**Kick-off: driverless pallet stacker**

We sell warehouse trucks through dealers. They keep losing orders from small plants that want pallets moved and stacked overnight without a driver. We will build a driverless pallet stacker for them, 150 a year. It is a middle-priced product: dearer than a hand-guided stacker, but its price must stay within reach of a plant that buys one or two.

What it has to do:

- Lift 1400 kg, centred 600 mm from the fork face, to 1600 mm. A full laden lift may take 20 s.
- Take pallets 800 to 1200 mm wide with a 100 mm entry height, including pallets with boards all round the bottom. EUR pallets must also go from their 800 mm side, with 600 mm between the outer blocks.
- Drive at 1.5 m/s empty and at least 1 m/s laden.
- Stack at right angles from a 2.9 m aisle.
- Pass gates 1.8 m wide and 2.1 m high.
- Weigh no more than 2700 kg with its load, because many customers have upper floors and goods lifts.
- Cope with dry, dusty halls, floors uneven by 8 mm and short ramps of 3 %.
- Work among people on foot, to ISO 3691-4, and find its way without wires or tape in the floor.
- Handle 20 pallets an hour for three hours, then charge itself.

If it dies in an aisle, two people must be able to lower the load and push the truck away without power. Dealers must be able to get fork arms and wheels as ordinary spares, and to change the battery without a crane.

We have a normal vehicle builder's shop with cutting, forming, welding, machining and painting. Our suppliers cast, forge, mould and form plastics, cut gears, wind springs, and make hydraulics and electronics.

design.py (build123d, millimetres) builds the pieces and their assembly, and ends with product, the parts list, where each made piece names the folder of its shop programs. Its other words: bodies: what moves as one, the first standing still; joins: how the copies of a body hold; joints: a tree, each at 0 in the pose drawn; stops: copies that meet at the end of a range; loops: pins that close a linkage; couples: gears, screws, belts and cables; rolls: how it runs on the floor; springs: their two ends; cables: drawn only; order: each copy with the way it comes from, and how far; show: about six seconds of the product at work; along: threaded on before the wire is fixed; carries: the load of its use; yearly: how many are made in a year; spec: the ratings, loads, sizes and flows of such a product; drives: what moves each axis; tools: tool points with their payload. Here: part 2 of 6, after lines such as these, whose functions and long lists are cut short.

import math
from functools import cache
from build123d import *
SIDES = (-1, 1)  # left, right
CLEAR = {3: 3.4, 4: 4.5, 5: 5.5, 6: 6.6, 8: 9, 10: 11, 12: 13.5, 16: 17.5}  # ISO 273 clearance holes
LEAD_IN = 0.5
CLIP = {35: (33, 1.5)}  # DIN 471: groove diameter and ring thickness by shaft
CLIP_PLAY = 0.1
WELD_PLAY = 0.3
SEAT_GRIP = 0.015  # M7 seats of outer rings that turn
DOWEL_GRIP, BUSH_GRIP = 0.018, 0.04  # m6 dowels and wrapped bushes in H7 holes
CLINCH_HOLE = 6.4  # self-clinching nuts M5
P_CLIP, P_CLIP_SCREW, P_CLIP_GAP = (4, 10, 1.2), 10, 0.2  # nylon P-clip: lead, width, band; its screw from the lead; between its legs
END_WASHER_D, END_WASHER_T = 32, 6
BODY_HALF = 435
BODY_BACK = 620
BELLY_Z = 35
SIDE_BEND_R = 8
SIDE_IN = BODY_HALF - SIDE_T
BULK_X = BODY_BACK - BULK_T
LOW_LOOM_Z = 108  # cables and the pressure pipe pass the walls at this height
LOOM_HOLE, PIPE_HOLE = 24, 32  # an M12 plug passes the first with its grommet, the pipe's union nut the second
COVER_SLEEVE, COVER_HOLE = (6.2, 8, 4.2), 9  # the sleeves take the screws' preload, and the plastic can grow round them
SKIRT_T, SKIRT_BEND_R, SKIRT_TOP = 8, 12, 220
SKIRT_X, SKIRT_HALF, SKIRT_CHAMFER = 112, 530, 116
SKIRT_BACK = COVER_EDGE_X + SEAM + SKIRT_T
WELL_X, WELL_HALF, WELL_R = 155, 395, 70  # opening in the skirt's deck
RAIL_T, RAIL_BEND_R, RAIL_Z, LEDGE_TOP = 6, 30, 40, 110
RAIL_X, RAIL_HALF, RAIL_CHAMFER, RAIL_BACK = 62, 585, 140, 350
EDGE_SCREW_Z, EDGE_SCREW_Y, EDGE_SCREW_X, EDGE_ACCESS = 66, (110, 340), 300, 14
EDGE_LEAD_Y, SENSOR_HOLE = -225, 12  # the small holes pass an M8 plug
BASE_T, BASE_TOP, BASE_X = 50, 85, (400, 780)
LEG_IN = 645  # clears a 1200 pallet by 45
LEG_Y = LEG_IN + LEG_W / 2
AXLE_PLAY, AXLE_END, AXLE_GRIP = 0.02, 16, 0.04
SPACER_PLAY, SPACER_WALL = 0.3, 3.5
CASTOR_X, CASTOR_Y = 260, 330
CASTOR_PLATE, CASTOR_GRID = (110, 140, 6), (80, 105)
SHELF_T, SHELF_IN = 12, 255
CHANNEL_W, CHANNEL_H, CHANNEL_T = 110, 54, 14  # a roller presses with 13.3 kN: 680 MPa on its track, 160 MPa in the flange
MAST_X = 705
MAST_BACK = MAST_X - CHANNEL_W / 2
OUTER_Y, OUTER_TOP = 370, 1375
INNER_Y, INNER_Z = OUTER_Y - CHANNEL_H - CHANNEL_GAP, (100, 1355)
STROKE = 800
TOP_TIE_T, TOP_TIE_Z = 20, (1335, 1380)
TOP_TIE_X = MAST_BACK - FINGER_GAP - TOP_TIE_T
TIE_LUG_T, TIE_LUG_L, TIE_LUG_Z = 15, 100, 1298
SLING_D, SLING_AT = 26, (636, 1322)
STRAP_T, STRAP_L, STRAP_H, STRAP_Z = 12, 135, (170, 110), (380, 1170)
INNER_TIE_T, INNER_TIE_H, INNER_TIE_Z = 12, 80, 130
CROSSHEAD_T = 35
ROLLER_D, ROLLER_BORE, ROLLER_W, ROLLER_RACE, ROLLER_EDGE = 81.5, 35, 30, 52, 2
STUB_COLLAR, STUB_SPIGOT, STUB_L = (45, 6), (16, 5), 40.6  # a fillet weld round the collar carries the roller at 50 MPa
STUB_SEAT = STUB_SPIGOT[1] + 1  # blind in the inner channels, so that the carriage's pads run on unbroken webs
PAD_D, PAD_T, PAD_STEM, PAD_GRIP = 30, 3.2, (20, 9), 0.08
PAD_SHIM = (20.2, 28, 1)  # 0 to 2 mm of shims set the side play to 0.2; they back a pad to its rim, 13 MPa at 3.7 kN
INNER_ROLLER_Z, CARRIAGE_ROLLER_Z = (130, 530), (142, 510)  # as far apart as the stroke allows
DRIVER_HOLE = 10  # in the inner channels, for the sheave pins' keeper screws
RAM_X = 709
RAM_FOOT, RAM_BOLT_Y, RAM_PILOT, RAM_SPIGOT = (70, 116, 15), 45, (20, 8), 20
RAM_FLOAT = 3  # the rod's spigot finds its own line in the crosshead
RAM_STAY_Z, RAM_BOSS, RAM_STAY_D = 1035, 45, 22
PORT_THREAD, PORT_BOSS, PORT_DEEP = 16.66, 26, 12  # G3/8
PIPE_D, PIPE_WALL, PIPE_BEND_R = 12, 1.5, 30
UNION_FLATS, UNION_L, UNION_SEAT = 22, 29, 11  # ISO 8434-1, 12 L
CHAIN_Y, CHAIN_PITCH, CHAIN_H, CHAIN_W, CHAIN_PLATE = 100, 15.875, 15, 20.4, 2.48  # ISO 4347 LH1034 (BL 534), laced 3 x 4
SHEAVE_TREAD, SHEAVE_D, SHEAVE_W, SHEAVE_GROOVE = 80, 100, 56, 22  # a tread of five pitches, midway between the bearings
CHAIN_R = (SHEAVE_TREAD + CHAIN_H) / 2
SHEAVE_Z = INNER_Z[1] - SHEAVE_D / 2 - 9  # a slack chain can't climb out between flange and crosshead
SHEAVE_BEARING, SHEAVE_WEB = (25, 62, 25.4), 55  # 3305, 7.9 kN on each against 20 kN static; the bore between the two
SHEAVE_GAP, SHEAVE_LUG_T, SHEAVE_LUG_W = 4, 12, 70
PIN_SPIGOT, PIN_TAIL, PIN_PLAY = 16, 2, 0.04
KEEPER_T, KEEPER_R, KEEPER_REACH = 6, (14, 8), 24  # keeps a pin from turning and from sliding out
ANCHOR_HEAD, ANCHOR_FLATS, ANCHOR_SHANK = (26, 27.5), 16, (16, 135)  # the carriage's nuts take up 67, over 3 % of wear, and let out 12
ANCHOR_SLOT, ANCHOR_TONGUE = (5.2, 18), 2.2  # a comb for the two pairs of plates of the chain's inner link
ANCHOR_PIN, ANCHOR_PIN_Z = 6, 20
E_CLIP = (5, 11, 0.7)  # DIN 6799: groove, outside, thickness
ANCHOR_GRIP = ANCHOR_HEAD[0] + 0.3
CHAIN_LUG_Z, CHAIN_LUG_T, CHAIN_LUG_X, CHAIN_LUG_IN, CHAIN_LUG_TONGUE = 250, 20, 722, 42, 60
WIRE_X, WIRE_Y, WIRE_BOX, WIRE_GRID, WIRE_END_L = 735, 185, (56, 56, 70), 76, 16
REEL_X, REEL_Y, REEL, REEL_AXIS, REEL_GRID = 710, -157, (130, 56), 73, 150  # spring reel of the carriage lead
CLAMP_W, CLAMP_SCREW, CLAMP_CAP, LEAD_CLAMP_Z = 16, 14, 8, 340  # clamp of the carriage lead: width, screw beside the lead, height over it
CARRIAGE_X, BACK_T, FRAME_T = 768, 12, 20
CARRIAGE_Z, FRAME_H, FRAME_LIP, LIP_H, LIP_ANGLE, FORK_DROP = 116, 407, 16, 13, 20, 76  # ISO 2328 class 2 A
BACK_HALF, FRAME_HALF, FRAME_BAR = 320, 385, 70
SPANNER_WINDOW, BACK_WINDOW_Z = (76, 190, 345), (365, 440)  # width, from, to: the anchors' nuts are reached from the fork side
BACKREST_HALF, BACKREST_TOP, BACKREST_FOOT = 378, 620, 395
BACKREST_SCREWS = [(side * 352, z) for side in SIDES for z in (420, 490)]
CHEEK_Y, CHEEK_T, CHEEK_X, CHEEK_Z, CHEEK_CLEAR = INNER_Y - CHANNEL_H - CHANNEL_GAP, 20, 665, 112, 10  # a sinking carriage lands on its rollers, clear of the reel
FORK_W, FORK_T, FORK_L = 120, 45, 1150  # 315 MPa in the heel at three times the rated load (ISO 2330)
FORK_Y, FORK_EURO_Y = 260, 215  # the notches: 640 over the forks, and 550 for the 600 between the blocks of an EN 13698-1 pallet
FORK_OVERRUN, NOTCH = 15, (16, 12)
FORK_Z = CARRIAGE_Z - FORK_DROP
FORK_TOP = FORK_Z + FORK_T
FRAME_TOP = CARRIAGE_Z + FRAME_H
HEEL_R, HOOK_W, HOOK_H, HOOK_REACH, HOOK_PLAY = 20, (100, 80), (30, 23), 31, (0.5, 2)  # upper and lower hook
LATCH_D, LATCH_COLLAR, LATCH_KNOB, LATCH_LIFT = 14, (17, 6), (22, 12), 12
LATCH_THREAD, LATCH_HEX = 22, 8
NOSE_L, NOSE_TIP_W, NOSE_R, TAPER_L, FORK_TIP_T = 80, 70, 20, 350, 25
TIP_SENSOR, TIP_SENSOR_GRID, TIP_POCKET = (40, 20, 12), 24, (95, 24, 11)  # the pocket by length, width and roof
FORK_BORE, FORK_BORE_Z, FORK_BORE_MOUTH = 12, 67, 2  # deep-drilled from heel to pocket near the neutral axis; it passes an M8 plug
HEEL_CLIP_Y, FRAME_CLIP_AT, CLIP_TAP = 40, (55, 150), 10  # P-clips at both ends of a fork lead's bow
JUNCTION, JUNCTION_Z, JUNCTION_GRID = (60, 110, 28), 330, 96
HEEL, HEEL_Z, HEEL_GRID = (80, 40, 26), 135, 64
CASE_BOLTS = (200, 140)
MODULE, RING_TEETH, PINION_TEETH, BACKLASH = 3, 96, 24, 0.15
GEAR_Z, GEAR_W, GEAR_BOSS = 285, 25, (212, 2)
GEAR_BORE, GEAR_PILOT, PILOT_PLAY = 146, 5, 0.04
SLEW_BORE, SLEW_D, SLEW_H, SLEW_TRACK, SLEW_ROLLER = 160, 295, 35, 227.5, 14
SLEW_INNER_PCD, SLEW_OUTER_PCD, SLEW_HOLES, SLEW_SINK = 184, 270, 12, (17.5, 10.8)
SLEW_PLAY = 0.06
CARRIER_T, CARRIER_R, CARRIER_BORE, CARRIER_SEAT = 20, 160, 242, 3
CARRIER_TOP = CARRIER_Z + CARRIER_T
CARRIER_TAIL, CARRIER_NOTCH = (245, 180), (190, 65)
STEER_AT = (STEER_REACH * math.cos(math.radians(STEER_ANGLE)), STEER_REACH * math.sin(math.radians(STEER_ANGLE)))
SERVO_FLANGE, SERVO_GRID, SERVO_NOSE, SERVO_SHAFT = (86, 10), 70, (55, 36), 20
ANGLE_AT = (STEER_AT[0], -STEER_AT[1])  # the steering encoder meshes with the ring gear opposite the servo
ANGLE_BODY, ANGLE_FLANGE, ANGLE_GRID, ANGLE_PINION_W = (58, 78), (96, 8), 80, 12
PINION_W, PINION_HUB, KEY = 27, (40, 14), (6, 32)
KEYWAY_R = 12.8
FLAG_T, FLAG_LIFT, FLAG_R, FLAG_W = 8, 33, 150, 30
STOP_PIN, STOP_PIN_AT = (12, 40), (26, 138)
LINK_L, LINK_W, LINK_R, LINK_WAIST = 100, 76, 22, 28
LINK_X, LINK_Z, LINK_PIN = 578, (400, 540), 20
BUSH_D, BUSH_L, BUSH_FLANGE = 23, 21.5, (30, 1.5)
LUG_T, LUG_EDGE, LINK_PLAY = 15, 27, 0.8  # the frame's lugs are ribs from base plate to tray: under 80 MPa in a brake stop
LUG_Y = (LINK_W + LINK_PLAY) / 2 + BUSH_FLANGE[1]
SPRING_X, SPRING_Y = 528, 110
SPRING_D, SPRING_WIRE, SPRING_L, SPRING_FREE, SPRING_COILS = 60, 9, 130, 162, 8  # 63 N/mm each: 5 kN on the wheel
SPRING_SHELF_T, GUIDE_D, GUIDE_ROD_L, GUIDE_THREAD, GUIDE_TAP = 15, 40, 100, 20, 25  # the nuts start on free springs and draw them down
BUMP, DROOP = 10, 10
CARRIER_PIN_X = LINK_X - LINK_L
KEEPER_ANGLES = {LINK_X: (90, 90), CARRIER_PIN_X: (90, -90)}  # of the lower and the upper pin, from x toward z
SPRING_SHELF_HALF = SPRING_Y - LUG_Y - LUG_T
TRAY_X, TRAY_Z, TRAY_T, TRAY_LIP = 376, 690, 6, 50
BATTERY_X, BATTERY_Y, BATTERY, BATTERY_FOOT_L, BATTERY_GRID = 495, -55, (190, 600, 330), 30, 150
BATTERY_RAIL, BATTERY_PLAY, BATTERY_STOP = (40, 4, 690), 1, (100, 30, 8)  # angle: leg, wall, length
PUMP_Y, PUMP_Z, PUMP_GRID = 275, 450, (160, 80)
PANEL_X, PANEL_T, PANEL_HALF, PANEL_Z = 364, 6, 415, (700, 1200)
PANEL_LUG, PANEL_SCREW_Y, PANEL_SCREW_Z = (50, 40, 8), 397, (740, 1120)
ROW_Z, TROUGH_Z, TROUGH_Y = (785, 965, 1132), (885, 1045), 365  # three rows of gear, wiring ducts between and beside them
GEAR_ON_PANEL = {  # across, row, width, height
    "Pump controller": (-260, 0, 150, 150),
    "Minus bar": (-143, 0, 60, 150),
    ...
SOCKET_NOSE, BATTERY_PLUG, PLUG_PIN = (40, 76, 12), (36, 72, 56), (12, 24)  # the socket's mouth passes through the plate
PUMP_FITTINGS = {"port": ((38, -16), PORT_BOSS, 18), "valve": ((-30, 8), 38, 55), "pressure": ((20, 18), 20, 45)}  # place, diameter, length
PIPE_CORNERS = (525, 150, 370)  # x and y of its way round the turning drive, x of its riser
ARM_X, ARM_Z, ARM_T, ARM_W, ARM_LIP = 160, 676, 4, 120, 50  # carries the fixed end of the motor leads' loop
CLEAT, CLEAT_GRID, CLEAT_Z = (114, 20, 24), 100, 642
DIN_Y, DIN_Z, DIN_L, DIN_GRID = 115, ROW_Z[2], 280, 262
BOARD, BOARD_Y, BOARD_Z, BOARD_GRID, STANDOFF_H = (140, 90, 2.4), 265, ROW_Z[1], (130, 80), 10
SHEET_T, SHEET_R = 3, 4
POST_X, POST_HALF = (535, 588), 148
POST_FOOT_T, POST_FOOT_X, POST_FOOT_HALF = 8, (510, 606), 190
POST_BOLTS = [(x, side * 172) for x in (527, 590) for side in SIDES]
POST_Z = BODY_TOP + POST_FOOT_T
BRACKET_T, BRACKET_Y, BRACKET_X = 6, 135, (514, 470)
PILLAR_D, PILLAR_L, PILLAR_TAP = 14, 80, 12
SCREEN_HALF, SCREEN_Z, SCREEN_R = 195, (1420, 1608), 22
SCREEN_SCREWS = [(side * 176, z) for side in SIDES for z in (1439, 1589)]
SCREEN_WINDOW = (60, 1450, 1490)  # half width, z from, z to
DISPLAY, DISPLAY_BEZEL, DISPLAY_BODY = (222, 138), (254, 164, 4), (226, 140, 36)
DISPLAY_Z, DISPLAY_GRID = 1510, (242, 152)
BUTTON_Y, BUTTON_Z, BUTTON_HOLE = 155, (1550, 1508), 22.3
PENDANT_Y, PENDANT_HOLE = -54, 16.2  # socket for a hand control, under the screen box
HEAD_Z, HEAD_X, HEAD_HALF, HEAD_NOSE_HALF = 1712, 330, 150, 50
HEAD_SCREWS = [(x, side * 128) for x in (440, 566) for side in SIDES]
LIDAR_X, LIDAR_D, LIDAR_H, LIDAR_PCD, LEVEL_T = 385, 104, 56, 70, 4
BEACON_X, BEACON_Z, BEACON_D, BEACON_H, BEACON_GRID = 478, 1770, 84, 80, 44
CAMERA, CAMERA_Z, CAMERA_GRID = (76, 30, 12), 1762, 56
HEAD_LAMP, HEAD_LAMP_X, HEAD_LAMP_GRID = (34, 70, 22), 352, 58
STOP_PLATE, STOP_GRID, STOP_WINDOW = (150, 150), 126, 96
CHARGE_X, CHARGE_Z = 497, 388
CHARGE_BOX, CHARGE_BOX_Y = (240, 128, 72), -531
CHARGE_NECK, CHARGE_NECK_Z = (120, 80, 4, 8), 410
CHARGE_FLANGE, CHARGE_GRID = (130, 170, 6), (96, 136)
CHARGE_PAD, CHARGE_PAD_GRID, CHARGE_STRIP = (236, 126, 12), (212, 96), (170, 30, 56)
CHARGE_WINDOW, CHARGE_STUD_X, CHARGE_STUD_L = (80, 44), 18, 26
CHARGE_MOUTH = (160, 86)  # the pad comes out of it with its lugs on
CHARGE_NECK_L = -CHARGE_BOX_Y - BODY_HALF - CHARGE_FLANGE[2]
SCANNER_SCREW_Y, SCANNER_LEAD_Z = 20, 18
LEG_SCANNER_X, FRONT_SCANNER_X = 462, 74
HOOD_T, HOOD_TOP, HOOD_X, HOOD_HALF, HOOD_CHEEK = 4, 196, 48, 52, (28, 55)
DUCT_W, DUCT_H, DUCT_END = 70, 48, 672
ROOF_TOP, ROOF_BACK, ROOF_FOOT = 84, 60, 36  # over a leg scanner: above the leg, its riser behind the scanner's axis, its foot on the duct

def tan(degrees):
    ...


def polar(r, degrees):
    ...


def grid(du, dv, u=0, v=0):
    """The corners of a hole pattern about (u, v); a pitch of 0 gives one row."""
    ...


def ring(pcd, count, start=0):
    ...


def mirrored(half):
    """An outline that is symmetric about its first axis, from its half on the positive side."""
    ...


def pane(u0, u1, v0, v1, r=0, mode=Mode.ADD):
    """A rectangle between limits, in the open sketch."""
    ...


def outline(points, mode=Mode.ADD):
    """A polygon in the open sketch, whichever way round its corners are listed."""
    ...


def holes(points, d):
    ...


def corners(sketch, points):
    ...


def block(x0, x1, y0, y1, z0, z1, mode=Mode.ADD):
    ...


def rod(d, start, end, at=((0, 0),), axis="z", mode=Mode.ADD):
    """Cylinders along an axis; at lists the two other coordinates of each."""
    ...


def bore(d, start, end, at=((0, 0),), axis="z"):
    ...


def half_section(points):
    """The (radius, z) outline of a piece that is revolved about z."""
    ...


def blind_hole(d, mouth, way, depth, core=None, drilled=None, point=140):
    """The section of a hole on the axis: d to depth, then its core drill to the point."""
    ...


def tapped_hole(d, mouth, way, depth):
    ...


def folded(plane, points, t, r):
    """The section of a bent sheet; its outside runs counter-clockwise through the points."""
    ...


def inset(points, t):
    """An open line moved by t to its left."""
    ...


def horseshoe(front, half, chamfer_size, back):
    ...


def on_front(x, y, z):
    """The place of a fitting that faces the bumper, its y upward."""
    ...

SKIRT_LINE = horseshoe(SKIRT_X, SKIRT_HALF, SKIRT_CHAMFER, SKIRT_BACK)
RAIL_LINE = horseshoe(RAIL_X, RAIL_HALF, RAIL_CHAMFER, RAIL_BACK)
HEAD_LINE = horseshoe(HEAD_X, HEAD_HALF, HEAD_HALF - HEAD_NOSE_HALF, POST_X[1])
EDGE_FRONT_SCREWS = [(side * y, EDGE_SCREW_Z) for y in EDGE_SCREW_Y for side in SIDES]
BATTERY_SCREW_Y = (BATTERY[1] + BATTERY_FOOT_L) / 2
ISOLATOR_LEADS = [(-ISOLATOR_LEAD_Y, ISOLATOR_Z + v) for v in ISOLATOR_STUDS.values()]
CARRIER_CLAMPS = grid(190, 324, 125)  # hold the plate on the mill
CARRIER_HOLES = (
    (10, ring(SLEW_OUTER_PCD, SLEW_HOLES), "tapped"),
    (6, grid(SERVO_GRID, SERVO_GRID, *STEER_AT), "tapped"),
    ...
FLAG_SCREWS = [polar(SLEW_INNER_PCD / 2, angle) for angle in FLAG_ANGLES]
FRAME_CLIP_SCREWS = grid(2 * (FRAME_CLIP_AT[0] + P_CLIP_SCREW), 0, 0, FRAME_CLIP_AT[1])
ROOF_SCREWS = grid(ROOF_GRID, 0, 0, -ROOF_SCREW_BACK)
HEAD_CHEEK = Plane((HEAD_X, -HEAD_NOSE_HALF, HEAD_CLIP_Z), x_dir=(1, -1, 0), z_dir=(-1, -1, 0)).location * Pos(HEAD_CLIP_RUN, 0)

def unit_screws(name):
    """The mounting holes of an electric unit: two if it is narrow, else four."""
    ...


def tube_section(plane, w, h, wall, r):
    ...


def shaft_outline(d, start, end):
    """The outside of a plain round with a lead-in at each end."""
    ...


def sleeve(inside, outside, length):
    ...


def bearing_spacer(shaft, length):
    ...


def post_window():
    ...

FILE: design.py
def make_skirt_deck():
    step = SKIRT_BACK - SKIRT_T
    with BuildPart() as deck:
        with BuildSketch() as plan:
            outline([*SKIRT_LINE, *mirrored([(SKIRT_BACK, BODY_HALF), (step, BODY_HALF), (step, WELL_HALF), (WELL_X, WELL_HALF)])[::-1]])
            fillet(corners(plan, SKIRT_LINE[1:-1]), SKIRT_BEND_R + SKIRT_T)
            fillet(corners(plan, grid(0, 2 * WELL_HALF, WELL_X)), WELL_R)
        extrude(amount=-SKIRT_T)
    return deck.part


def make_skirt_end():
    half = (SKIRT_HALF - SKIRT_T - BODY_HALF) / 2
    with BuildPart() as end:
        with BuildSketch():
            pane(-half, half, BELLY_Z, SKIRT_TOP - SKIRT_T)
        extrude(amount=SKIRT_T)
    return end.part


def make_castor_shelf():
    _, side, front = inset(SKIRT_LINE, SKIRT_T)[:3]
    back = SKIRT_BACK - SKIRT_T
    with BuildPart() as shelf:
        with BuildSketch() as plan:
            outline([(back, side[1]), side, front, (front[0], SHELF_IN), (back, SHELF_IN)])
            fillet(corners(plan, [side, front]), 2 * SKIRT_BEND_R)
            holes(grid(*CASTOR_GRID, CASTOR_X, CASTOR_Y), 10)
        extrude(amount=SHELF_T / 2, both=True)
    return shelf.part


def make_bumper_rail():
    with BuildPart() as rail:
        extrude(folded(Plane.XY.offset(RAIL_Z), RAIL_LINE, RAIL_T, RAIL_BEND_R), LEDGE_TOP - RAIL_T - RAIL_Z, dir=(0, 0, 1))
        bore(CLEAR[6], 0, SKIRT_X, EDGE_FRONT_SCREWS, "x")
        bore(CLEAR[6], -LEG_IN, LEG_IN, [(EDGE_SCREW_X, EDGE_SCREW_Z)], "y")
        bore(LOOM_HOLE, 0, SKIRT_X, [(EDGE_LEAD_Y, EDGE_SCREW_Z)], "x")
    return rail.part


def make_bumper_ledge():
    inner = horseshoe(SKIRT_X, SKIRT_HALF, SKIRT_CHAMFER, RAIL_BACK)
    with BuildPart() as ledge:
        with BuildSketch() as plan:
            outline([*RAIL_LINE, *inner[::-1]])
            fillet(corners(plan, RAIL_LINE[1:-1]), RAIL_BEND_R + RAIL_T)
            fillet(corners(plan, inner[1:-1]), SKIRT_BEND_R)
        extrude(amount=-RAIL_T)
    return ledge.part


def make_scanner_hood():
    short, long = HOOD_CHEEK
    low = HOOD_TOP - long
    with BuildPart() as hood:
        section = folded(Plane.YZ.offset(HOOD_X), [(HOOD_HALF, low), (HOOD_HALF, HOOD_TOP), (-HOOD_HALF, HOOD_TOP), (-HOOD_HALF, low)], HOOD_T, HOOD_T)
        extrude(section, SKIRT_X - HOOD_X, dir=(1, 0, 0))
        with BuildSketch(Plane.XZ):  # the cheeks leave the beam free
            outline([(HOOD_X, low), (HOOD_X, HOOD_TOP - short), (SKIRT_X - 20, HOOD_TOP - short), (SKIRT_X - 12, low)])
        extrude(amount=2 * HOOD_HALF, both=True, mode=Mode.SUBTRACT)
        bore(CLEAR[5], low, HOOD_TOP, grid(0, 2 * SCANNER_SCREW_Y, FRONT_SCANNER_X))
    return hood.part


def make_cable_duct():
    half = DUCT_W / 2
    with BuildPart() as duct:
        extrude(folded(Plane.XZ, [(half, 0), (half, DUCT_H), (-half, DUCT_H), (-half, 0)], SHEET_T, SHEET_R), DUCT_END - BODY_HALF, dir=(0, 1, 0))
        bore(CLINCH_HOLE, 0, DUCT_H, [(u, LEG_Y - BODY_HALF + v) for u, v in ROOF_SCREWS])
    return duct.part


def make_scanner_roof():
    """About the scanner's axis, y outward; its riser stands in the scanner's blind sector."""
    half, middle, heel = DUCT_W / 2, (DUCT_H + ROOF_TOP) / 2, -ROOF_BACK - SHEET_T
    foot = [(heel - ROOF_FOOT, DUCT_H), (-ROOF_BACK, DUCT_H), (-ROOF_BACK, middle)]
    top = [(DUCT_W, ROOF_TOP), (heel, ROOF_TOP), (heel, middle)]
    with BuildPart() as roof:
        for points in (foot, top):
            extrude(folded(Plane.YZ, points, SHEET_T, SHEET_R), half, both=True)
        with BuildSketch():
            pane(-half, half, -2 * ROOF_BACK, 0)
            Circle(half)
            holes(ROOF_SCREWS, CLEAR[5])
        extrude(amount=ROOF_TOP, mode=Mode.INTERSECT)
    return roof.part


def make_duct_end():
    with BuildPart() as end:
        with BuildSketch() as face:
            pane(-DUCT_W / 2, DUCT_W / 2, 0, DUCT_H)
            fillet(face.vertices().group_by(Axis.Y)[-1], SHEET_R + SHEET_T)
            holes([(0, SCANNER_LEAD_Z)], LOOM_HOLE)
        extrude(amount=SHEET_T)
    return end.part


def make_battery_tray():
    with BuildPart() as tray:
        section = folded(Plane.XZ, [(BULK_X, TRAY_Z), (TRAY_X, TRAY_Z), (TRAY_X, TRAY_Z - TRAY_LIP)], TRAY_T, SIDE_BEND_R)
        extrude(section, SIDE_IN, both=True)
        bore(8, TRAY_Z - TRAY_T, TRAY_Z, grid(BATTERY_GRID, 0, BATTERY_X, BATTERY_Y + BATTERY_SCREW_Y))
    return tray.part


def make_battery_rail():
    """An angle along y, its heel on the axis."""
    leg, wall, length = BATTERY_RAIL
    with BuildPart() as rail:
        with BuildSketch(Plane.XZ):
            pane(0, leg, 0, wall)
            pane(0, wall, 0, leg)
        extrude(amount=length / 2, both=True)
        bore(CLEAR[8], 0, wall, grid(0, 2 * BATTERY_SCREW_Y, (BATTERY[0] - BATTERY_GRID) / 2 + BATTERY_PLAY + wall))
    return rail.part


def make_battery_stop():
    return plain_plate(*BATTERY_STOP)


def make_lead_arm():
    with BuildPart() as arm:
        extrude(folded(Plane.XZ, [(TRAY_X, ARM_Z), (ARM_X, ARM_Z), (ARM_X, ARM_Z - ARM_LIP)], ARM_T, ARM_T), ARM_W / 2, both=True)
        bore(5, ARM_X, ARM_X + ARM_T, grid(CLEAT_GRID, 0, 0, CLEAT_Z), "x")
    return arm.part


def make_panel_lug():
    w, h, t = PANEL_LUG
    with BuildPart() as lug:
        with BuildSketch() as face:
            pane(SIDE_IN - w, SIDE_IN, -h / 2, h / 2)
            fillet(face.vertices().group_by(Axis.X)[0], 6)
            holes([(PANEL_SCREW_Y, 0)], 8)
        extrude(amount=t)
    return lug.part


def make_controller_plate():
    with BuildPart() as plate:
        with BuildSketch():
            pane(-PANEL_HALF, PANEL_HALF, *PANEL_Z, 10)
            holes([(side * PANEL_SCREW_Y, z) for side in SIDES for z in PANEL_SCREW_Z], CLEAR[8])
            for name, (across, row, *_) in GEAR_ON_PANEL.items():
                holes([(across + u, ROW_Z[row] + v) for u, v in unit_screws(name)], 5)
            with Locations((GEAR_ON_PANEL["Battery socket"][0], ROW_Z[1])):
                RectangleRounded(SOCKET_NOSE[0] + 2, SOCKET_NOSE[1] + 2, 4, mode=Mode.SUBTRACT)
            holes(ISOLATOR_LEADS, LOOM_HOLE)
            holes(grid(DIN_GRID, 0, DIN_Y, DIN_Z), 5)
            holes(grid(*BOARD_GRID, BOARD_Y, BOARD_Z), 3)
        extrude(amount=PANEL_T)
    return plate.part


# ---------------------------------------------------------------- mast


def channel(length):
    """A mast channel in the open part, standing on z = 0, its back on y = 0 and its flanges toward +y."""
    half = CHANNEL_W / 2
    with BuildSketch(mode=Mode.PRIVATE) as section:
        pane(-half, half, 0, CHANNEL_H)
        pane(CHANNEL_T - half, half - CHANNEL_T, CHANNEL_T, CHANNEL_H, mode=Mode.SUBTRACT)
    extrude(section.sketch, length)


def make_outer_channel():
    with BuildPart() as bar:
        channel(OUTER_TOP - BASE_TOP)
    return bar.part


def make_inner_channel():
    foot, top = INNER_Z
    seat = Solid.revolve(blind_hole(STUB_SPIGOT[0], 0, 1, STUB_SEAT, point=118).face(), 360, Axis.Z)
    with BuildPart() as bar:
        channel(top - foot)
        with Locations(*[along_y(0, 0, z - foot) for z in INNER_ROLLER_Z]):
            add(seat, mode=Mode.SUBTRACT)
        bore(DRIVER_HOLE, 0, CHANNEL_T, grid(2 * (RAM_X + KEEPER_REACH - MAST_X), 0, 0, SHEAVE_Z - foot), "y")
    return bar.part


def plain_plate(w, h, t):
    with BuildPart() as plate:
        with BuildSketch():
            Rectangle(w, h)
        extrude(amount=t)
    return plate.part


def make_top_tie():
    return plain_plate(2 * OUTER_Y, TOP_TIE_Z[1] - TOP_TIE_Z[0], TOP_TIE_T)


def make_tie_lug():
    """With the eye by which the truck is slung."""
    with BuildPart() as lug:
        with BuildSketch() as face:
            pane(TOP_TIE_X, TOP_TIE_X + TIE_LUG_L, TIE_LUG_Z, TOP_TIE_Z[1])
            fillet(face.vertices().group_by(Axis.Y)[0], 15)
            holes([SLING_AT], SLING_D)
        extrude(amount=TIE_LUG_T)
    return lug.part


def make_inner_tie():
    return plain_plate(2 * (INNER_Y - 8), INNER_TIE_H, INNER_TIE_T)


def make_mast_strap():
    root, tip = STRAP_H
    with BuildPart() as strap:
        with BuildSketch() as face:
            outline(mirrored([(STRAP_L, tip / 2), (0, root / 2)]))
            fillet(face.vertices().group_by(Axis.X)[-1], 12)
        extrude(amount=STRAP_T)
    return strap.part


def make_crosshead():
    with BuildPart() as head:
        with BuildSketch():
            pane(MAST_BACK, MAST_BACK + CHANNEL_W, -INNER_Y, INNER_Y, 3)
            holes([(RAM_X, 0)], RAM_SPIGOT + RAM_FLOAT)
        extrude(amount=CROSSHEAD_T)
    return head.part


def make_sheave_lug():
    with BuildPart() as lug:
        with BuildSketch():
            Circle(SHEAVE_LUG_W / 2)
            pane(-SHEAVE_LUG_W / 2, SHEAVE_LUG_W / 2, 0, INNER_Z[1] - SHEAVE_Z)
            holes([(0, 0)], SHEAVE_BEARING[0])
            holes([(KEEPER_REACH, 0)], 6)
        extrude(amount=SHEAVE_LUG_T)
    return lug.part


def clip_groove(shaft, z):
    """The section of a DIN 471 groove that starts at z."""
    groove, t = CLIP[shaft]
    return half_section([(groove / 2, z), (shaft, z), (shaft, z + t + CLIP_PLAY), (groove / 2, z + t + CLIP_PLAY)])


def make_roller_stub():
    (collar_d, collar_h), (spigot_d, spigot_l) = STUB_COLLAR, STUB_SPIGOT
    spigot, seat = shaft_outline(spigot_d - WELD_PLAY, -spigot_l, 0), shaft_outline(ROLLER_BORE - AXLE_PLAY, collar_h, STUB_L)
    with BuildPart() as stub:
        revolve(half_section([(0, -spigot_l), *spigot[:2], (spigot[1][0], 0), (collar_d / 2, 0), (collar_d / 2, collar_h), (seat[1][0], collar_h), *seat[2:], (0, STUB_L)]))
        revolve(clip_groove(ROLLER_BORE, collar_h + ROLLER_W), mode=Mode.SUBTRACT)
        revolve(blind_hole(PAD_STEM[0], STUB_L, -1, PAD_STEM[1] + 2), mode=Mode.SUBTRACT)
    return stub.part


def make_side_pad():
    stem = shaft_outline(PAD_STEM[0] + PAD_GRIP, -PAD_STEM[1], 0)
    with BuildPart() as pad:
        revolve(half_section([(0, -PAD_STEM[1]), *stem[:2], (stem[1][0], 0), (PAD_D / 2, 0), (PAD_D / 2, PAD_T), (0, PAD_T)]))
    return pad.part


def keeper_pin(d, length):
    """A pin that starts at z = 0, with the spigot of its keeper below."""
    spigot = (PIN_SPIGOT - WELD_PLAY) / 2
    with BuildPart() as pin:
        revolve(half_section([(0, -KEEPER_T), (spigot, -KEEPER_T), (spigot, 0), ((d - PIN_PLAY) / 2, 0), *shaft_outline(d - PIN_PLAY, 0, length)[2:], (0, length)]))
    return pin.part


SHEAVE_PIN_L = SHEAVE_W + 2 * (SHEAVE_GAP + SHEAVE_LUG_T) + PIN_TAIL
LINK_PIN_L = 2 * (LUG_Y + LUG_T) + PIN_TAIL


def make_sheave_pin():
    return keeper_pin(SHEAVE_BEARING[0], SHEAVE_PIN_L)


def make_pin_keeper():
    big, small = KEEPER_R
    taper = math.degrees(math.acos((big - small) / KEEPER_REACH))
    with BuildPart() as keeper:
        with BuildSketch():
            Circle(big)
            with Locations((KEEPER_REACH, 0)):
                Circle(small)
            u, v = polar(small, taper)
            outline(mirrored([polar(big, taper), (KEEPER_REACH + u, v)]))
            holes([(0, 0)], PIN_SPIGOT)
            holes([(KEEPER_REACH, 0)], CLEAR[6])
        extrude(amount=KEEPER_T)
    return keeper.part


def make_sheave():
    seat_d, seat_l = SHEAVE_BEARING[1] - SEAT_GRIP, SHEAVE_BEARING[2]
    with BuildPart() as sheave:
        rod(SHEAVE_D, 0, SHEAVE_W)
        with BuildSketch(Plane.XZ):  # the chain's tread
            pane(SHEAVE_TREAD / 2, SHEAVE_D, (SHEAVE_W - SHEAVE_GROOVE) / 2, (SHEAVE_W + SHEAVE_GROOVE) / 2)
        revolve(mode=Mode.SUBTRACT)
        bore(SHEAVE_WEB, 0, SHEAVE_W)
        bore(seat_d, 0, seat_l)
        bore(seat_d, SHEAVE_W - seat_l, SHEAVE_W)
        chamfer([e for e in sheave.edges().filter_by(GeomType.CIRCLE) if abs(e.radius - seat_d / 2) < 0.01 and not 0.01 < e.center().Z < SHEAVE_W - 0.01], LEAD_IN)
    return sheave.part


def make_sheave_spacer():
    return bearing_spacer(SHEAVE_BEARING[0], SHEAVE_W - 2 * SHEAVE_BEARING[2])


def make_sheave_washer():
    return bearing_spacer(SHEAVE_BEARING[0], SHEAVE_GAP - SPACER_PLAY / 2)


def make_ram_stay():
    return sleeve(CLEAR[10], RAM_STAY_D, RAM_X - RAM_BOSS - BODY_BACK)


def make_end_washer():
    return sleeve(CLEAR[10], END_WASHER_D, END_WASHER_T)

def make_chain_anchor():
    (head_d, head_h), (thread, length), (slot_w, slot_h) = ANCHOR_HEAD, ANCHOR_SHANK, ANCHOR_SLOT
    with BuildPart() as anchor:
        revolve(half_section([(0, -length), (thread / 2 - 1.5, -length), (thread / 2, 1.5 - length), (thread / 2, 0), (head_d / 2, 0), (head_d / 2, head_h), (0, head_h)]))
        for side in SIDES:
            block(side * ANCHOR_FLATS / 2, side * head_d, -head_d, head_d, 0, head_h, Mode.SUBTRACT)
            block(-head_d, head_d, side * ANCHOR_TONGUE / 2, side * (ANCHOR_TONGUE / 2 + slot_w), head_h - slot_h, head_h, Mode.SUBTRACT)
        bore(ANCHOR_PIN, -head_d, head_d, [(0, ANCHOR_PIN_Z)], "y")
    return anchor.part


def pipe_corners():
    """From the ram's union, round the turning drive, up to the pump's union."""
    (back_x, back_y, riser_x), ((u, v), _, boss) = PIPE_CORNERS, PUMP_FITTINGS["port"]
    y, z = PUMP_Y - u, PUMP_Z + v
    low = [(RAM_X - RAM_BOSS - UNION_SEAT, 0), (back_x, 0), (back_x, back_y), (riser_x, y)]
    return [*[(*point, LOW_LOOM_Z) for point in low], (riser_x, y, z), (BULK_X - PUMP_FACE - boss - UNION_SEAT, y, z)]


def make_pressure_pipe():
    points = pipe_corners()
    with BuildPart() as pipe:
        with BuildLine() as path:
            FilletPolyline(*points, radius=PIPE_BEND_R)
        with BuildSketch(Plane(points[0], z_dir=(-1, 0, 0))):
            Circle(PIPE_D / 2)
            Circle(PIPE_D / 2 - PIPE_WALL, mode=Mode.SUBTRACT)
        sweep(path=path.line)
    return pipe.part


# ---------------------------------------------------------------- carriage and forks


def make_carriage_back():
    """It ends short of the frame's lips, behind which the forks' hooks run."""
    (width, low, high), clear = SPANNER_WINDOW, LIP_H + 3
    with BuildPart() as back:
        with BuildSketch():
            pane(-BACK_HALF, BACK_HALF, CARRIAGE_Z + clear, FRAME_TOP - clear, 8)
            for side in SIDES:  # windows
                pane(side * (CHAIN_Y - width / 2), side * (CHAIN_Y + width / 2), low, high, 15, Mode.SUBTRACT)
                pane(side * (CHAIN_Y - width / 2), side * (CHEEK_Y - CHEEK_T - 12), *BACK_WINDOW_Z, 15, Mode.SUBTRACT)
            holes(grid(0, JUNCTION_GRID, 0, JUNCTION_Z), 5)
        extrude(amount=BACK_T)
    return back.part


def fork_frame_face():
    notch_w, notch_h = NOTCH
    with BuildSketch(mode=Mode.PRIVATE) as face:
        pane(-FRAME_HALF, FRAME_HALF, CARRIAGE_Z, FRAME_TOP, 5)
        pane(FRAME_BAR - FRAME_HALF, FRAME_HALF - FRAME_BAR, CARRIAGE_Z + FRAME_BAR, FRAME_TOP - FRAME_BAR, 20, Mode.SUBTRACT)
        with Locations(*[(side * y, FRAME_TOP) for side in SIDES for y in (FORK_Y, FORK_EURO_Y)]):
            Rectangle(notch_w, 2 * notch_h, mode=Mode.SUBTRACT)
    return face.sketch


def make_fork_frame():
    bevel = FRAME_T - FRAME_LIP
    with BuildPart() as frame:
        extrude(fork_frame_face(), FRAME_T)
        with BuildSketch(Plane.YZ):  # the lips of ISO 2328
            for edge, inward in ((CARRIAGE_Z, 1), (FRAME_TOP, -1)):
                outline([(edge, 0), (edge, bevel), (edge + inward * bevel / tan(LIP_ANGLE), 0)])
        extrude(amount=FRAME_HALF, both=True, mode=Mode.SUBTRACT)
        bore(CLEAR[10], 0, FRAME_T, BACKREST_SCREWS)
        bore(6, 0, FRAME_T, grid(HEEL_GRID, 0, 0, HEEL_Z))
        tap = Solid.revolve(tapped_hole(4, FRAME_T, -1, CLIP_TAP).face(), 360, Axis.Z)
        with Locations(*FRAME_CLIP_SCREWS):
            add(tap, mode=Mode.SUBTRACT)
    return frame.part


def make_backrest():
    """Screwed on after the forks: its legs and its middle are their end stops."""
    inner, outer = FORK_EURO_Y - HOOK_W[0] / 2 - FORK_OVERRUN, FORK_Y + HOOK_W[0] / 2 + FORK_OVERRUN
    over_hooks = HOOK_TOP + LATCH_HEX + 2
    with BuildPart() as rest:
        with BuildSketch():
            pane(-BACKREST_HALF, BACKREST_HALF, BACKREST_FOOT, BACKREST_TOP, 8)
            pane(-outer, outer, 0, FRAME_TOP - LIP_H, mode=Mode.SUBTRACT)
            for side in SIDES:
                pane(side * inner, side * outer, 0, over_hooks, 6, Mode.SUBTRACT)
            pane(25 - inner, inner - 25, FRAME_TOP + 15, BACKREST_TOP - 30, 15, Mode.SUBTRACT)  # window
            holes(BACKREST_SCREWS, 10)
        extrude(amount=BACK_T)
    return rest.part


def make_carriage_cheek():
    with BuildPart() as cheek:
        with BuildSketch() as face:
            pane(CHEEK_X, CARRIAGE_X, CHEEK_Z, INNER_Z[1] - STROKE - CHEEK_CLEAR)  # the ram ends its stroke before this meets the crosshead
            fillet(face.vertices().group_by(Axis.X)[0], 15)
            holes([(MAST_X, z) for z in CARRIAGE_ROLLER_Z], STUB_SPIGOT[0])
            holes([(REEL_X + CLAMP_SCREW, LEAD_CLAMP_Z)], 5)
        extrude(amount=CHEEK_T)
    return cheek.part


def make_chain_lug():
    """It bridges the window in the carriage's back, so that no weld lies near the anchor's nuts."""
    with BuildPart() as lug:
        with BuildSketch() as plan:
            pane(CHAIN_LUG_X, CARRIAGE_X, CHAIN_LUG_IN, CHEEK_Y - CHEEK_T)
            fillet(corners(plan, [(CHAIN_LUG_X, CHAIN_LUG_IN)]), 15)
            pane(RAM_X + CHAIN_R, CARRIAGE_X + BACK_T, CHAIN_Y - CHAIN_LUG_TONGUE / 2, CHAIN_Y + CHAIN_LUG_TONGUE / 2, 5)
            holes([(RAM_X + CHAIN_R, CHAIN_Y)], CLEAR[16])
            holes([(WIRE_X, WIRE_Y)], 6)
        extrude(amount=CHAIN_LUG_T / 2, both=True)
    return lug.part


# The forks are bought forged, quenched and tempered; x = 0 is the back of the shank

FORK_END = FORK_T + FORK_L
POCKET_Z = FORK_TOP - TIP_POCKET[2]
TIP_SENSOR_X = FORK_END - 5 - TIP_SENSOR[0] / 2
TIP_SENSOR_SCREWS = grid(TIP_SENSOR_GRID, 0, TIP_SENSOR_X)
FORK_LEAD_Z = POCKET_Z - TIP_SENSOR[2] / 2
HEEL_CLIP_SCREWS = grid(2 * HEEL_CLIP_Y, 0, 0, FORK_LEAD_Z + P_CLIP_SCREW)
LATCH_X, LATCH_SEAT, HOOK_TOP = -FRAME_LIP / 2, FRAME_TOP + 6, FRAME_TOP + HOOK_H[0]


def fork_hook(edge, way, height, play):
    """The section of a hook that reaches over an edge of the frame and behind its lip; way points out of the frame."""
    lip, floor = -FRAME_LIP - HOOK_PLAY[0], edge + way * play
    points = [(0, floor), (lip, floor), (lip - LIP_H * tan(LIP_ANGLE), floor - way * LIP_H), (-HOOK_REACH, floor - way * LIP_H)]
    with BuildSketch(Plane.XZ, mode=Mode.PRIVATE) as section:
        outline([*points, (-HOOK_REACH, edge + way * (height - 8)), (8 - HOOK_REACH, edge + way * height), (0, edge + way * height)])
    return section.sketch


def make_fork():
    pocket_l, pocket_w, _ = TIP_POCKET
    with BuildPart() as fork:
        with BuildSketch(Plane.XZ) as side:
            outline([(0, FORK_Z), (FORK_END - TAPER_L, FORK_Z), (FORK_END, FORK_TOP - FORK_TIP_T), (FORK_END, FORK_TOP), (FORK_T, FORK_TOP), (FORK_T, HOOK_TOP), (0, HOOK_TOP)])
            fillet(corners(side, [(0, FORK_Z), (FORK_T, FORK_TOP), (FORK_T, HOOK_TOP)]), HEEL_R)
        extrude(amount=FORK_W / 2, both=True)
        with BuildSketch() as plan:
            outline(mirrored([(FORK_END, NOSE_TIP_W / 2), (FORK_END - NOSE_L, FORK_W / 2), (0, FORK_W / 2)]))
            fillet(plan.vertices().group_by(Axis.X)[-1], NOSE_R)
        extrude(amount=HOOK_TOP, mode=Mode.INTERSECT)
        extrude(fork_hook(FRAME_TOP, 1, HOOK_H[0], 0), HOOK_W[0] / 2, both=True)
        extrude(fork_hook(CARRIAGE_Z, -1, HOOK_H[1], HOOK_PLAY[1]), HOOK_W[1] / 2, both=True)
        bore(LATCH_THREAD, FRAME_TOP, HOOK_TOP, [(LATCH_X, 0)])
        bore(FORK_BORE, 0, FORK_END - pocket_l, [(0, FORK_BORE_Z)], "x")
        with Locations(on_front(0, 0, FORK_BORE_Z)):
            CounterSinkHole(FORK_BORE / 2, FORK_BORE / 2 + FORK_BORE_MOUTH, FORK_BORE, 90)
        bore(4, 0, CLIP_TAP, HEEL_CLIP_SCREWS, "x")
        block(FORK_END - pocket_l, FORK_END, -pocket_w / 2, pocket_w / 2, 0, POCKET_Z, Mode.SUBTRACT)
        bore(4, POCKET_Z, FORK_TOP, TIP_SENSOR_SCREWS)
    return fork.part


def make_latch_body():
    """An indexing plunger in the fork's upper hook; its spring isn't drawn"""
    collar_d, collar_h = LATCH_COLLAR
    with BuildPart() as body:
        rod(LATCH_THREAD, FRAME_TOP + 2, HOOK_TOP)
        with BuildSketch(Plane.XY.offset(HOOK_TOP)):
            RegularPolygon(LATCH_THREAD / 2 + 0.5, 6, major_radius=False, rotation=30)
        extrude(amount=LATCH_HEX)
        bore(LATCH_D + 0.1, FRAME_TOP, HOOK_TOP + LATCH_HEX)
        bore(collar_d + 0.4, LATCH_SEAT, LATCH_SEAT + collar_h + LATCH_LIFT)
    return body.part


def make_fork_latch():
    neck, (collar_d, collar_h), (knob_d, knob_h) = HOOK_TOP + LATCH_HEX + 6, LATCH_COLLAR, LATCH_KNOB
    with BuildPart() as latch:
        rod(LATCH_D, FRAME_TOP - LATCH_LIFT + 2, neck)
        rod(collar_d, LATCH_SEAT, LATCH_SEAT + collar_h)
        rod(knob_d, neck, neck + knob_h)
        chamfer(latch.edges().group_by(Axis.Z)[0] + latch.edges().group_by(Axis.Z)[-1], 1)
    return latch.part


# ---------------------------------------------------------------- steering and suspension


def gear_outline(teeth):
    """Involute teeth of 20 degrees, the first one centred on +x."""
    pitch_r = MODULE * teeth / 2
    base_r, root_r, tip_r = pitch_r * math.cos(math.radians(20)), pitch_r - 1.25 * MODULE, pitch_r + MODULE

    def involute(r):
        pressure = math.acos(min(base_r / r, 1))
        return math.degrees(math.tan(pressure) - pressure)

    def half_angle(r):
        return 90 / teeth - math.degrees(BACKLASH / 2 / pitch_r) + involute(pitch_r) - involute(r)

    foot_r = max(base_r, root_r)
    rise, fall = ([polar(r, side * half_angle(r)) for r in (foot_r, pitch_r, tip_r)] for side in SIDES)
    roots = [polar(root_r, angle) for angle in (-half_angle(root_r), half_angle(root_r), 360 / teeth - half_angle(root_r))]
    with BuildLine(mode=Mode.PRIVATE) as tooth:
        ThreePointArc(*rise)
        Line(rise[-1], fall[-1])
        ThreePointArc(*fall[::-1])
        Line(*roots[1:])
        if root_r < base_r:  # the flanks run on radially below the base circle
            Line(roots[0], rise[0])
            Line(fall[0], roots[1])
    return Face(Wire([edge.rotate(Axis.Z, k * 360 / teeth) for k in range(teeth) for edge in tooth.edges()]))


def make_ring_gear():
    seat = GEAR_W + GEAR_BOSS[1]
    with BuildPart() as gear:
        extrude(gear_outline(RING_TEETH), GEAR_W, dir=(0, 0, 1))
        rod(GEAR_BOSS[0], GEAR_W, seat)  # bears on the inner ring only
        revolve(half_section([(0, 0), *shaft_outline(SLEW_BORE - PILOT_PLAY, 0, seat + GEAR_PILOT), (0, seat + GEAR_PILOT)]))  # centres it in that ring
        bore(GEAR_BORE, 0, seat + GEAR_PILOT)
        bore(CLEAR[10], 0, seat, ring(SLEW_INNER_PCD, SLEW_HOLES))
        bore(SLEW_SINK[0], 0, SLEW_SINK[1], ring(SLEW_INNER_PCD, SLEW_HOLES))
        bore(12, 0, GEAR_W, grid(*CASE_BOLTS))
    return gear.part


def make_pinion():
    hub_d, hub_h = PINION_HUB
    with BuildPart() as pinion:
        extrude(gear_outline(PINION_TEETH), PINION_W, dir=(0, 0, 1))
        rod(hub_d, PINION_W, PINION_W + hub_h)
        bore(SERVO_SHAFT, 0, PINION_W + hub_h)
        block(0, KEYWAY_R, -KEY[0] / 2, KEY[0] / 2, 0, PINION_W + hub_h, Mode.SUBTRACT)  # DIN 6885 keyway
    return pinion.part


def carrier_plan():
    (tail_x, tail_half), (notch_x, notch_half) = CARRIER_TAIL, CARRIER_NOTCH
    tail = mirrored([(notch_x, notch_half), (tail_x, notch_half), (tail_x, tail_half), (0, tail_half), (0, 0)])
    with BuildSketch(mode=Mode.PRIVATE) as plan:
        outline(tail)
        fillet([v for v in plan.vertices() if abs(v.Y) > 1], 12)
        Circle(CARRIER_R)
        holes([(0, 0)], CARRIER_BORE)
    return plan.sketch


def make_carrier():
    with BuildPart() as carrier:
        extrude(carrier_plan(), CARRIER_T)
        bore(SLEW_D + SLEW_PLAY, 0, CARRIER_SEAT)  # centres the slewing ring
        bore(SERVO_NOSE[0], 0, CARRIER_T, [STEER_AT])
        bore(ANGLE_BODY[0], 0, CARRIER_T, [ANGLE_AT])
        bore(CLEAR[8], 0, CARRIER_T, CARRIER_CLAMPS)
        for d, points, _ in CARRIER_HOLES:
            bore(d, 0, CARRIER_T, points)
    return carrier.part


def link_lug(pin_x, back, z0, z1, rounded):
    """rounded lists the corners that stand free."""
    with BuildPart() as lug:
        with BuildSketch() as face:
            pane(pin_x - LUG_EDGE, back, z0, z1)
            fillet(corners(face, rounded), LUG_EDGE - 5)
            holes([(pin_x, z) for z in LINK_Z], LINK_PIN)
            holes([Vector(pin_x, z) + polar(KEEPER_REACH, angle) for z, angle in zip(LINK_Z, KEEPER_ANGLES[pin_x])], 6)
        extrude(amount=LUG_T)
    return lug.part


def make_frame_lug():
    return link_lug(LINK_X, BULK_X, BELLY_Z, TRAY_Z - TRAY_T, [(LINK_X - LUG_EDGE, BELLY_Z)])


def make_carrier_lug():
    top = LINK_Z[1] + LUG_EDGE
    return link_lug(CARRIER_PIN_X, CARRIER_PIN_X + LUG_EDGE, CARRIER_TOP, top, grid(2 * LUG_EDGE, 0, CARRIER_PIN_X, top))


def link_outline():
    with BuildSketch(mode=Mode.PRIVATE) as side:
        with GridLocations(LINK_L, 0, 2, 1):
            Circle(LINK_R)
        Rectangle(LINK_L, LINK_WAIST)
        fillet([v for v in side.vertices() if abs(abs(v.Y) - LINK_WAIST / 2) < 0.01], 12)
    return side.sketch


def make_link():
    with BuildPart() as link:
        extrude(link_outline(), LINK_W)
        bore(BUSH_D, 0, LINK_W, grid(LINK_L, 0))
    return link.part


def make_link_pin():
    return keeper_pin(LINK_PIN, LINK_PIN_L)


def make_spring_shelf():
    reach = SPRING_D / 2 + 6
    with BuildPart() as shelf:
        with BuildSketch() as plan:
            pane(SPRING_X - reach, BULK_X, -SPRING_SHELF_HALF, SPRING_SHELF_HALF)
            fillet(plan.vertices().group_by(Axis.X)[0], 20)
            pane(SPRING_X - reach, LINK_X - LUG_EDGE, SPRING_SHELF_HALF - 8, SPRING_SHELF_HALF, mode=Mode.SUBTRACT)  # clears the carrier's lug
            holes([(SPRING_X, 0)], 14)
        extrude(amount=SPRING_SHELF_T / 2, both=True)
    return shelf.part


def make_spring_guide():
    length = SPRING_L - BUMP
    with BuildPart() as guide:
        revolve(half_section([(0, 0), *shaft_outline(GUIDE_D, 0, length), (0, length)]))
        revolve(tapped_hole(12, 0, 1, GUIDE_TAP), mode=Mode.SUBTRACT)
        revolve(tapped_hole(12, length, -1, GUIDE_TAP), mode=Mode.SUBTRACT)
    return guide.part


def make_spring():
    return sleeve(SPRING_D - 2 * SPRING_WIRE, SPRING_D, SPRING_L)


def make_steering_flag():
    x, y = FLAG_SCREWS[0]
    with BuildPart() as flag:
        with BuildSketch() as plan:
            outline(mirrored([(x + 11, y + 12), (x - 12, y + 12), (x - 24, FLAG_W / 2), (-FLAG_R, FLAG_W / 2)]))
            fillet(plan.vertices(), 4)
            holes(FLAG_SCREWS, CLEAR[10])
        extrude(amount=FLAG_T)
    return flag.part


def make_flag_sleeve():
    return sleeve(CLEAR[10], 18, FLAG_LIFT)


# ---------------------------------------------------------------- post, screen box, head and side fittings


def make_post_foot():
    with BuildPart() as foot:
        with BuildSketch():
            pane(*POST_FOOT_X, -POST_FOOT_HALF, POST_FOOT_HALF, 8)
            post_window()
            holes(POST_BOLTS, CLEAR[6])
        extrude(amount=POST_FOOT_T)
    return foot.part


def screen_window(mode):
    half, low, high = SCREEN_WINDOW
    pane(-half, half, low, high, 10, mode)


def make_post():
    front, back = POST_X
    with BuildPart() as post:
        section = folded(Plane.XY.offset(POST_Z), mirrored([(back, POST_HALF), (front, POST_HALF)]), SHEET_T, SHEET_R)
        extrude(section, HEAD_Z - POST_Z, dir=(0, 0, 1))
        with BuildSketch(Plane.YZ.offset(front)):
            screen_window(Mode.ADD)
        extrude(amount=SHEET_T, mode=Mode.SUBTRACT)
    return post.part


def make_post_back():
    return plain_plate(2 * (POST_HALF - SHEET_T), HEAD_Z - POST_Z, SHEET_T)


def make_screen_bracket():
    low, high = BRACKET_X
    with BuildPart() as bracket:
        with BuildSketch():
            outline([(low, POST_Z), (POST_X[0], POST_Z), (POST_X[0], SCREEN_Z[0]), (high, SCREEN_Z[0]), (high, SCREEN_Z[0] - 60)])
        extrude(amount=BRACKET_T)
    return bracket.part


def screen_face():
    with BuildSketch(mode=Mode.PRIVATE) as face:
        pane(-SCREEN_HALF, SCREEN_HALF, *SCREEN_Z)
        fillet(face.vertices().group_by(Axis.Y)[-1], SCREEN_R)
    return face.sketch


def make_screen_back():
    with BuildPart() as back:
        with BuildSketch():
            add(screen_face())
            screen_window(Mode.SUBTRACT)
        extrude(amount=SHEET_T)
    return back.part


def make_screen_wrap():
    low, high = SCREEN_Z
    with BuildPart() as wrap:
        section = folded(Plane.YZ, [(SCREEN_HALF, low), (SCREEN_HALF, high), (-SCREEN_HALF, high), (-SCREEN_HALF, low)], SHEET_T, SCREEN_R - SHEET_T)
        extrude(section, PILLAR_L, dir=(1, 0, 0))
    return wrap.part


def make_screen_floor():
    with BuildPart() as floor:
        with BuildSketch():
            Rectangle(PILLAR_L, 2 * (SCREEN_HALF - SHEET_T))
            holes([(0, PENDANT_Y)], PENDANT_HOLE)
        extrude(amount=SHEET_T)
    return floor.part


def make_screen_front():
    with BuildPart() as front:
        with BuildSketch():
            add(screen_face())
            with Locations((0, DISPLAY_Z)):
                RectangleRounded(DISPLAY_BODY[0] + 1, DISPLAY_BODY[1] + 1, 2, mode=Mode.SUBTRACT)
            holes(grid(*DISPLAY_GRID, 0, DISPLAY_Z), 3)
            holes([(side * BUTTON_Y, z) for side in SIDES for z in BUTTON_Z], BUTTON_HOLE)
            holes(SCREEN_SCREWS, CLEAR[5])
        extrude(amount=SHEET_T)
    return front.part


def make_pillar():
    with BuildPart() as pillar:
        revolve(half_section([(0, 0), (PILLAR_D / 2, 0), *shaft_outline(PILLAR_D, 0, PILLAR_L)[2:], (0, PILLAR_L)]))
        revolve(tapped_hole(5, PILLAR_L, -1, PILLAR_TAP), mode=Mode.SUBTRACT)
    return pillar.part


def head_plan():
    with BuildSketch(mode=Mode.PRIVATE) as plan:
        outline(HEAD_LINE)
        fillet(corners(plan, HEAD_LINE[1:-1]), SHEET_R + SHEET_T)
    return plan.sketch


def make_head_floor():
    with BuildPart() as floor:
        with BuildSketch():
            add(head_plan())
            post_window()
            holes(grid(0, HEAD_LAMP_GRID, HEAD_LAMP_X), 3)
            holes([(HEAD_LAMP_X, 0)], SENSOR_HOLE)
        extrude(amount=SHEET_T)
    return floor.part


def make_head_wall():
    with BuildPart() as wall:
        extrude(folded(Plane.XY.offset(HEAD_Z + SHEET_T), HEAD_LINE, SHEET_T, SHEET_R), PILLAR_L, dir=(0, 0, 1))
        bore(SENSOR_HOLE, 0, LIDAR_X, [(0, CAMERA_Z)], "x")
        bore(CLEAR[4], 0, LIDAR_X, grid(CAMERA_GRID, 0, 0, CAMERA_Z), "x")
        bore(SENSOR_HOLE, -2 * HEAD_HALF, 0, [(BEACON_X, BEACON_Z)], "y")
        bore(CLEAR[4], -2 * HEAD_HALF, 0, grid(BEACON_GRID, 0, BEACON_X, BEACON_Z), "y")
        with Locations(HEAD_CHEEK):
            Hole(CLEAR[4] / 2, 2 * SHEET_T)
    return wall.part


def make_head_back():
    return plain_plate(2 * (HEAD_HALF - SHEET_T), PILLAR_L, SHEET_T)


def make_head_lid():
    with BuildPart() as lid:
        with BuildSketch():
            add(head_plan())
            holes(HEAD_SCREWS, CLEAR[5])
            with Locations((LIDAR_X, 0)):
                holes(ring(LIDAR_PCD, 3), CLEAR[5])
            holes([(LIDAR_X, 0)], LOOM_HOLE)
        extrude(amount=SHEET_T)
    return lid.part


def make_levelling_plate():
    with BuildPart() as plate:
        with BuildSketch():
            Circle(LIDAR_D / 2 + 1)
            holes(ring(LIDAR_PCD, 3), CLEAR[5])
            holes([(0, 0)], LOOM_HOLE)
        extrude(amount=LEVEL_T)
    return plate.part


def make_stop_plate():
    with BuildPart() as plate:
        with BuildSketch():
            RectangleRounded(*STOP_PLATE, 8)
            holes(grid(STOP_GRID, STOP_GRID), CLEAR[5])
            holes([(0, 0)], BUTTON_HOLE)
        extrude(amount=SHEET_T)
    return plate.part


def make_charge_flange():
    with BuildPart() as flange:
        with BuildSketch():
            RectangleRounded(*CHARGE_FLANGE[:2], 6)
            SlotOverall(*CHARGE_WINDOW, mode=Mode.SUBTRACT)
            holes(grid(*CHARGE_GRID), 6)
        extrude(amount=CHARGE_FLANGE[2])
    return flange.part


def make_charge_neck():
    with BuildPart() as neck:
        extrude(tube_section(Plane.XY, *CHARGE_NECK), CHARGE_NECK_L)
    return neck.part


def make_charge_box():
    w, h, deep = CHARGE_BOX
    with BuildPart() as box:
        section = folded(Plane.YZ, [(h / 2, 0), (h / 2, deep), (-h / 2, deep), (-h / 2, 0)], SHEET_T, SHEET_R)
        extrude(section, w / 2, both=True)
        bore(CLINCH_HOLE, 0, deep, grid(*CHARGE_PAD_GRID))
        with BuildSketch(Plane.XY.offset(deep)):
            RectangleRounded(*CHARGE_MOUTH, 10)
        extrude(amount=-SHEET_T, mode=Mode.SUBTRACT)
    return box.part


def make_charge_back():
    w, h, deep = CHARGE_BOX
    half = w / 2
    with BuildPart() as back:  # its two ends close the box
        section = folded(Plane.XZ, [(-half, deep), (-half, 0), (half, 0), (half, deep)], SHEET_T, SHEET_R)
        extrude(section, h / 2, both=True)
        with BuildSketch(Plane.YZ):
            pane(SHEET_T - h / 2, h / 2 - SHEET_T, -deep, deep - SHEET_T, SHEET_R + 1)
        extrude(amount=w, both=True, mode=Mode.INTERSECT)
        with BuildSketch():
            with Locations((0, CHARGE_NECK_Z - CHARGE_Z - 4)):
                SlotOverall(*CHARGE_WINDOW)
        extrude(amount=SHEET_T, mode=Mode.SUBTRACT)
    return back.part


def make_board():
    with BuildPart() as board:
        with BuildSketch():
            Rectangle(*BOARD[:2])
            holes(grid(*BOARD_GRID), 3.2)
        extrude(amount=BOARD[2])
    return board.part


# ---------------------------------------------------------------- standard parts

CAP_HEAD = {4: 7, 5: 8.5, 6: 10, 8: 13, 10: 16, 12: 18}  # ISO 4762 head diameters
HEX_KEY = {3: 2.5, 4: 3, 5: 4, 6: 5, 8: 6, 10: 8, 12: 10}
BUTTON_HEAD = {3: (5.7, 1.65), 4: (7.6, 2.2), 5: (9.5, 2.75), 6: (10.5, 3.3)}  # ISO 7380 head diameter and height
NUT = {4: (7, 3.2), 8: (13, 6.8), 12: (18, 10.8), 16: (24, 14.8)}  # ISO 4032 across flats and height


def screw(d, length, head, key):
    """A screw from the half outline of its head, with a hexagon socket."""
    top = head[-1][1]
    with BuildPart() as part:
        revolve(half_section([(0, -length), (d / 2 - LEAD_IN, -length), (d / 2, LEAD_IN - length), (d / 2, 0), *head, (0, top)]))
        with BuildSketch(Plane.XY.offset(top)):
            RegularPolygon(key / 2, 6, major_radius=False)
        extrude(amount=-0.55 * (top or d), mode=Mode.SUBTRACT)
    return part.part


@cache
def make_cap_screw(d, length):
    r = CAP_HEAD[d] / 2
    return screw(d, length, [(r, 0), (r, 0.9 * d), (r - 0.1 * d, d)], HEX_KEY[d])


@cache
def make_button_screw(d, length):
    across, high = BUTTON_HEAD[d]
    return screw(d, length, [(across / 2, 0), (across / 2, 0.15 * high), (0.43 * across, 0.6 * high), (0.28 * across, high)], 0.6 * d)


def make_set_screw(d, length):
    return screw(d, length, [(d / 2 - LEAD_IN, 0)], d / 2)


@cache
def make_nut(d):
    flats, high = NUT[d]
    with BuildPart() as nut:
        with BuildSketch():
            RegularPolygon(flats / 2, 6, major_radius=False)
            holes([(0, 0)], d)
        extrude(amount=high)
    return nut.part


def make_stop_pin():
    d, length = STOP_PIN
    with BuildPart() as pin:
        revolve(half_section([(0, 0), *shaft_outline(d + DOWEL_GRIP, 0, length), (0, length)]))
    return pin.part


def make_chain_pin():
    groove, _, t = E_CLIP
    shank = shaft_outline(ANCHOR_PIN - PIN_PLAY, 0, ANCHOR_GRIP + 3)
    with BuildPart() as pin:
        revolve(half_section([(0, -2), (5, -2), (5, 0), (shank[1][0], 0), *shank[2:], (0, ANCHOR_GRIP + 3)]))
        with BuildSketch(Plane.XZ):
            pane(groove / 2, groove, ANCHOR_GRIP, ANCHOR_GRIP + t + CLIP_PLAY / 2)
        revolve(mode=Mode.SUBTRACT)
    return pin.part


def make_chain_link():
    """The inner link at a chain's end, about the anchor's pin: two pairs of plates and the next pin."""
    with BuildPart() as link:
        with BuildSketch(*[Plane.XZ.offset(side * 1.5 * CHAIN_PLATE) for side in SIDES]):
            with Locations((0, CHAIN_PITCH / 2)):
                SlotCenterToCenter(CHAIN_PITCH, CHAIN_H, rotation=90)
            holes([(0, 0)], ANCHOR_PIN)
        extrude(amount=CHAIN_PLATE, both=True)
        rod(ANCHOR_PIN - PIN_PLAY, -CHAIN_W / 2, CHAIN_W / 2, [(0, CHAIN_PITCH)], "y")
    return link.part


def make_pipe_union():
    """With its nut and cutting ring, standing on the port's face."""
    with BuildPart() as union:
        with BuildSketch(Plane.XY, Plane.XY.offset(UNION_L - UNION_SEAT)):
            RegularPolygon(UNION_FLATS / 2, 6, major_radius=False)
        extrude(amount=UNION_SEAT)
        rod(UNION_FLATS - 4, 0, UNION_L)
        rod(PORT_THREAD, 1 - PORT_DEEP, 0)
        bore(PIPE_D, UNION_SEAT, UNION_L)
        bore(PIPE_D - 2 * PIPE_WALL, -PORT_DEEP, UNION_SEAT)
    return union.part


def make_e_clip():
    groove, outside, t = E_CLIP
    with BuildPart() as clip:
        with BuildSketch():
            Circle(outside / 2)
            holes([(0, 0)], groove)
            pane(0, outside, -0.41 * groove, 0.41 * groove, mode=Mode.SUBTRACT)
        extrude(amount=t)
    return clip.part


def make_pad_shim():
    return sleeve(*PAD_SHIM)


def make_clinch_nut():
    with BuildPart() as nut:
        rod(8.7, 0, 2)
        rod(CLINCH_HOLE, -0.9, 0)
        bore(5, -0.9, 2)
    return nut.part


def make_threaded_rod(d, length):
    with BuildPart() as stud:
        rod(d, -length, 0)
    return stud.part


def make_cover_sleeve():
    return sleeve(*COVER_SLEEVE)
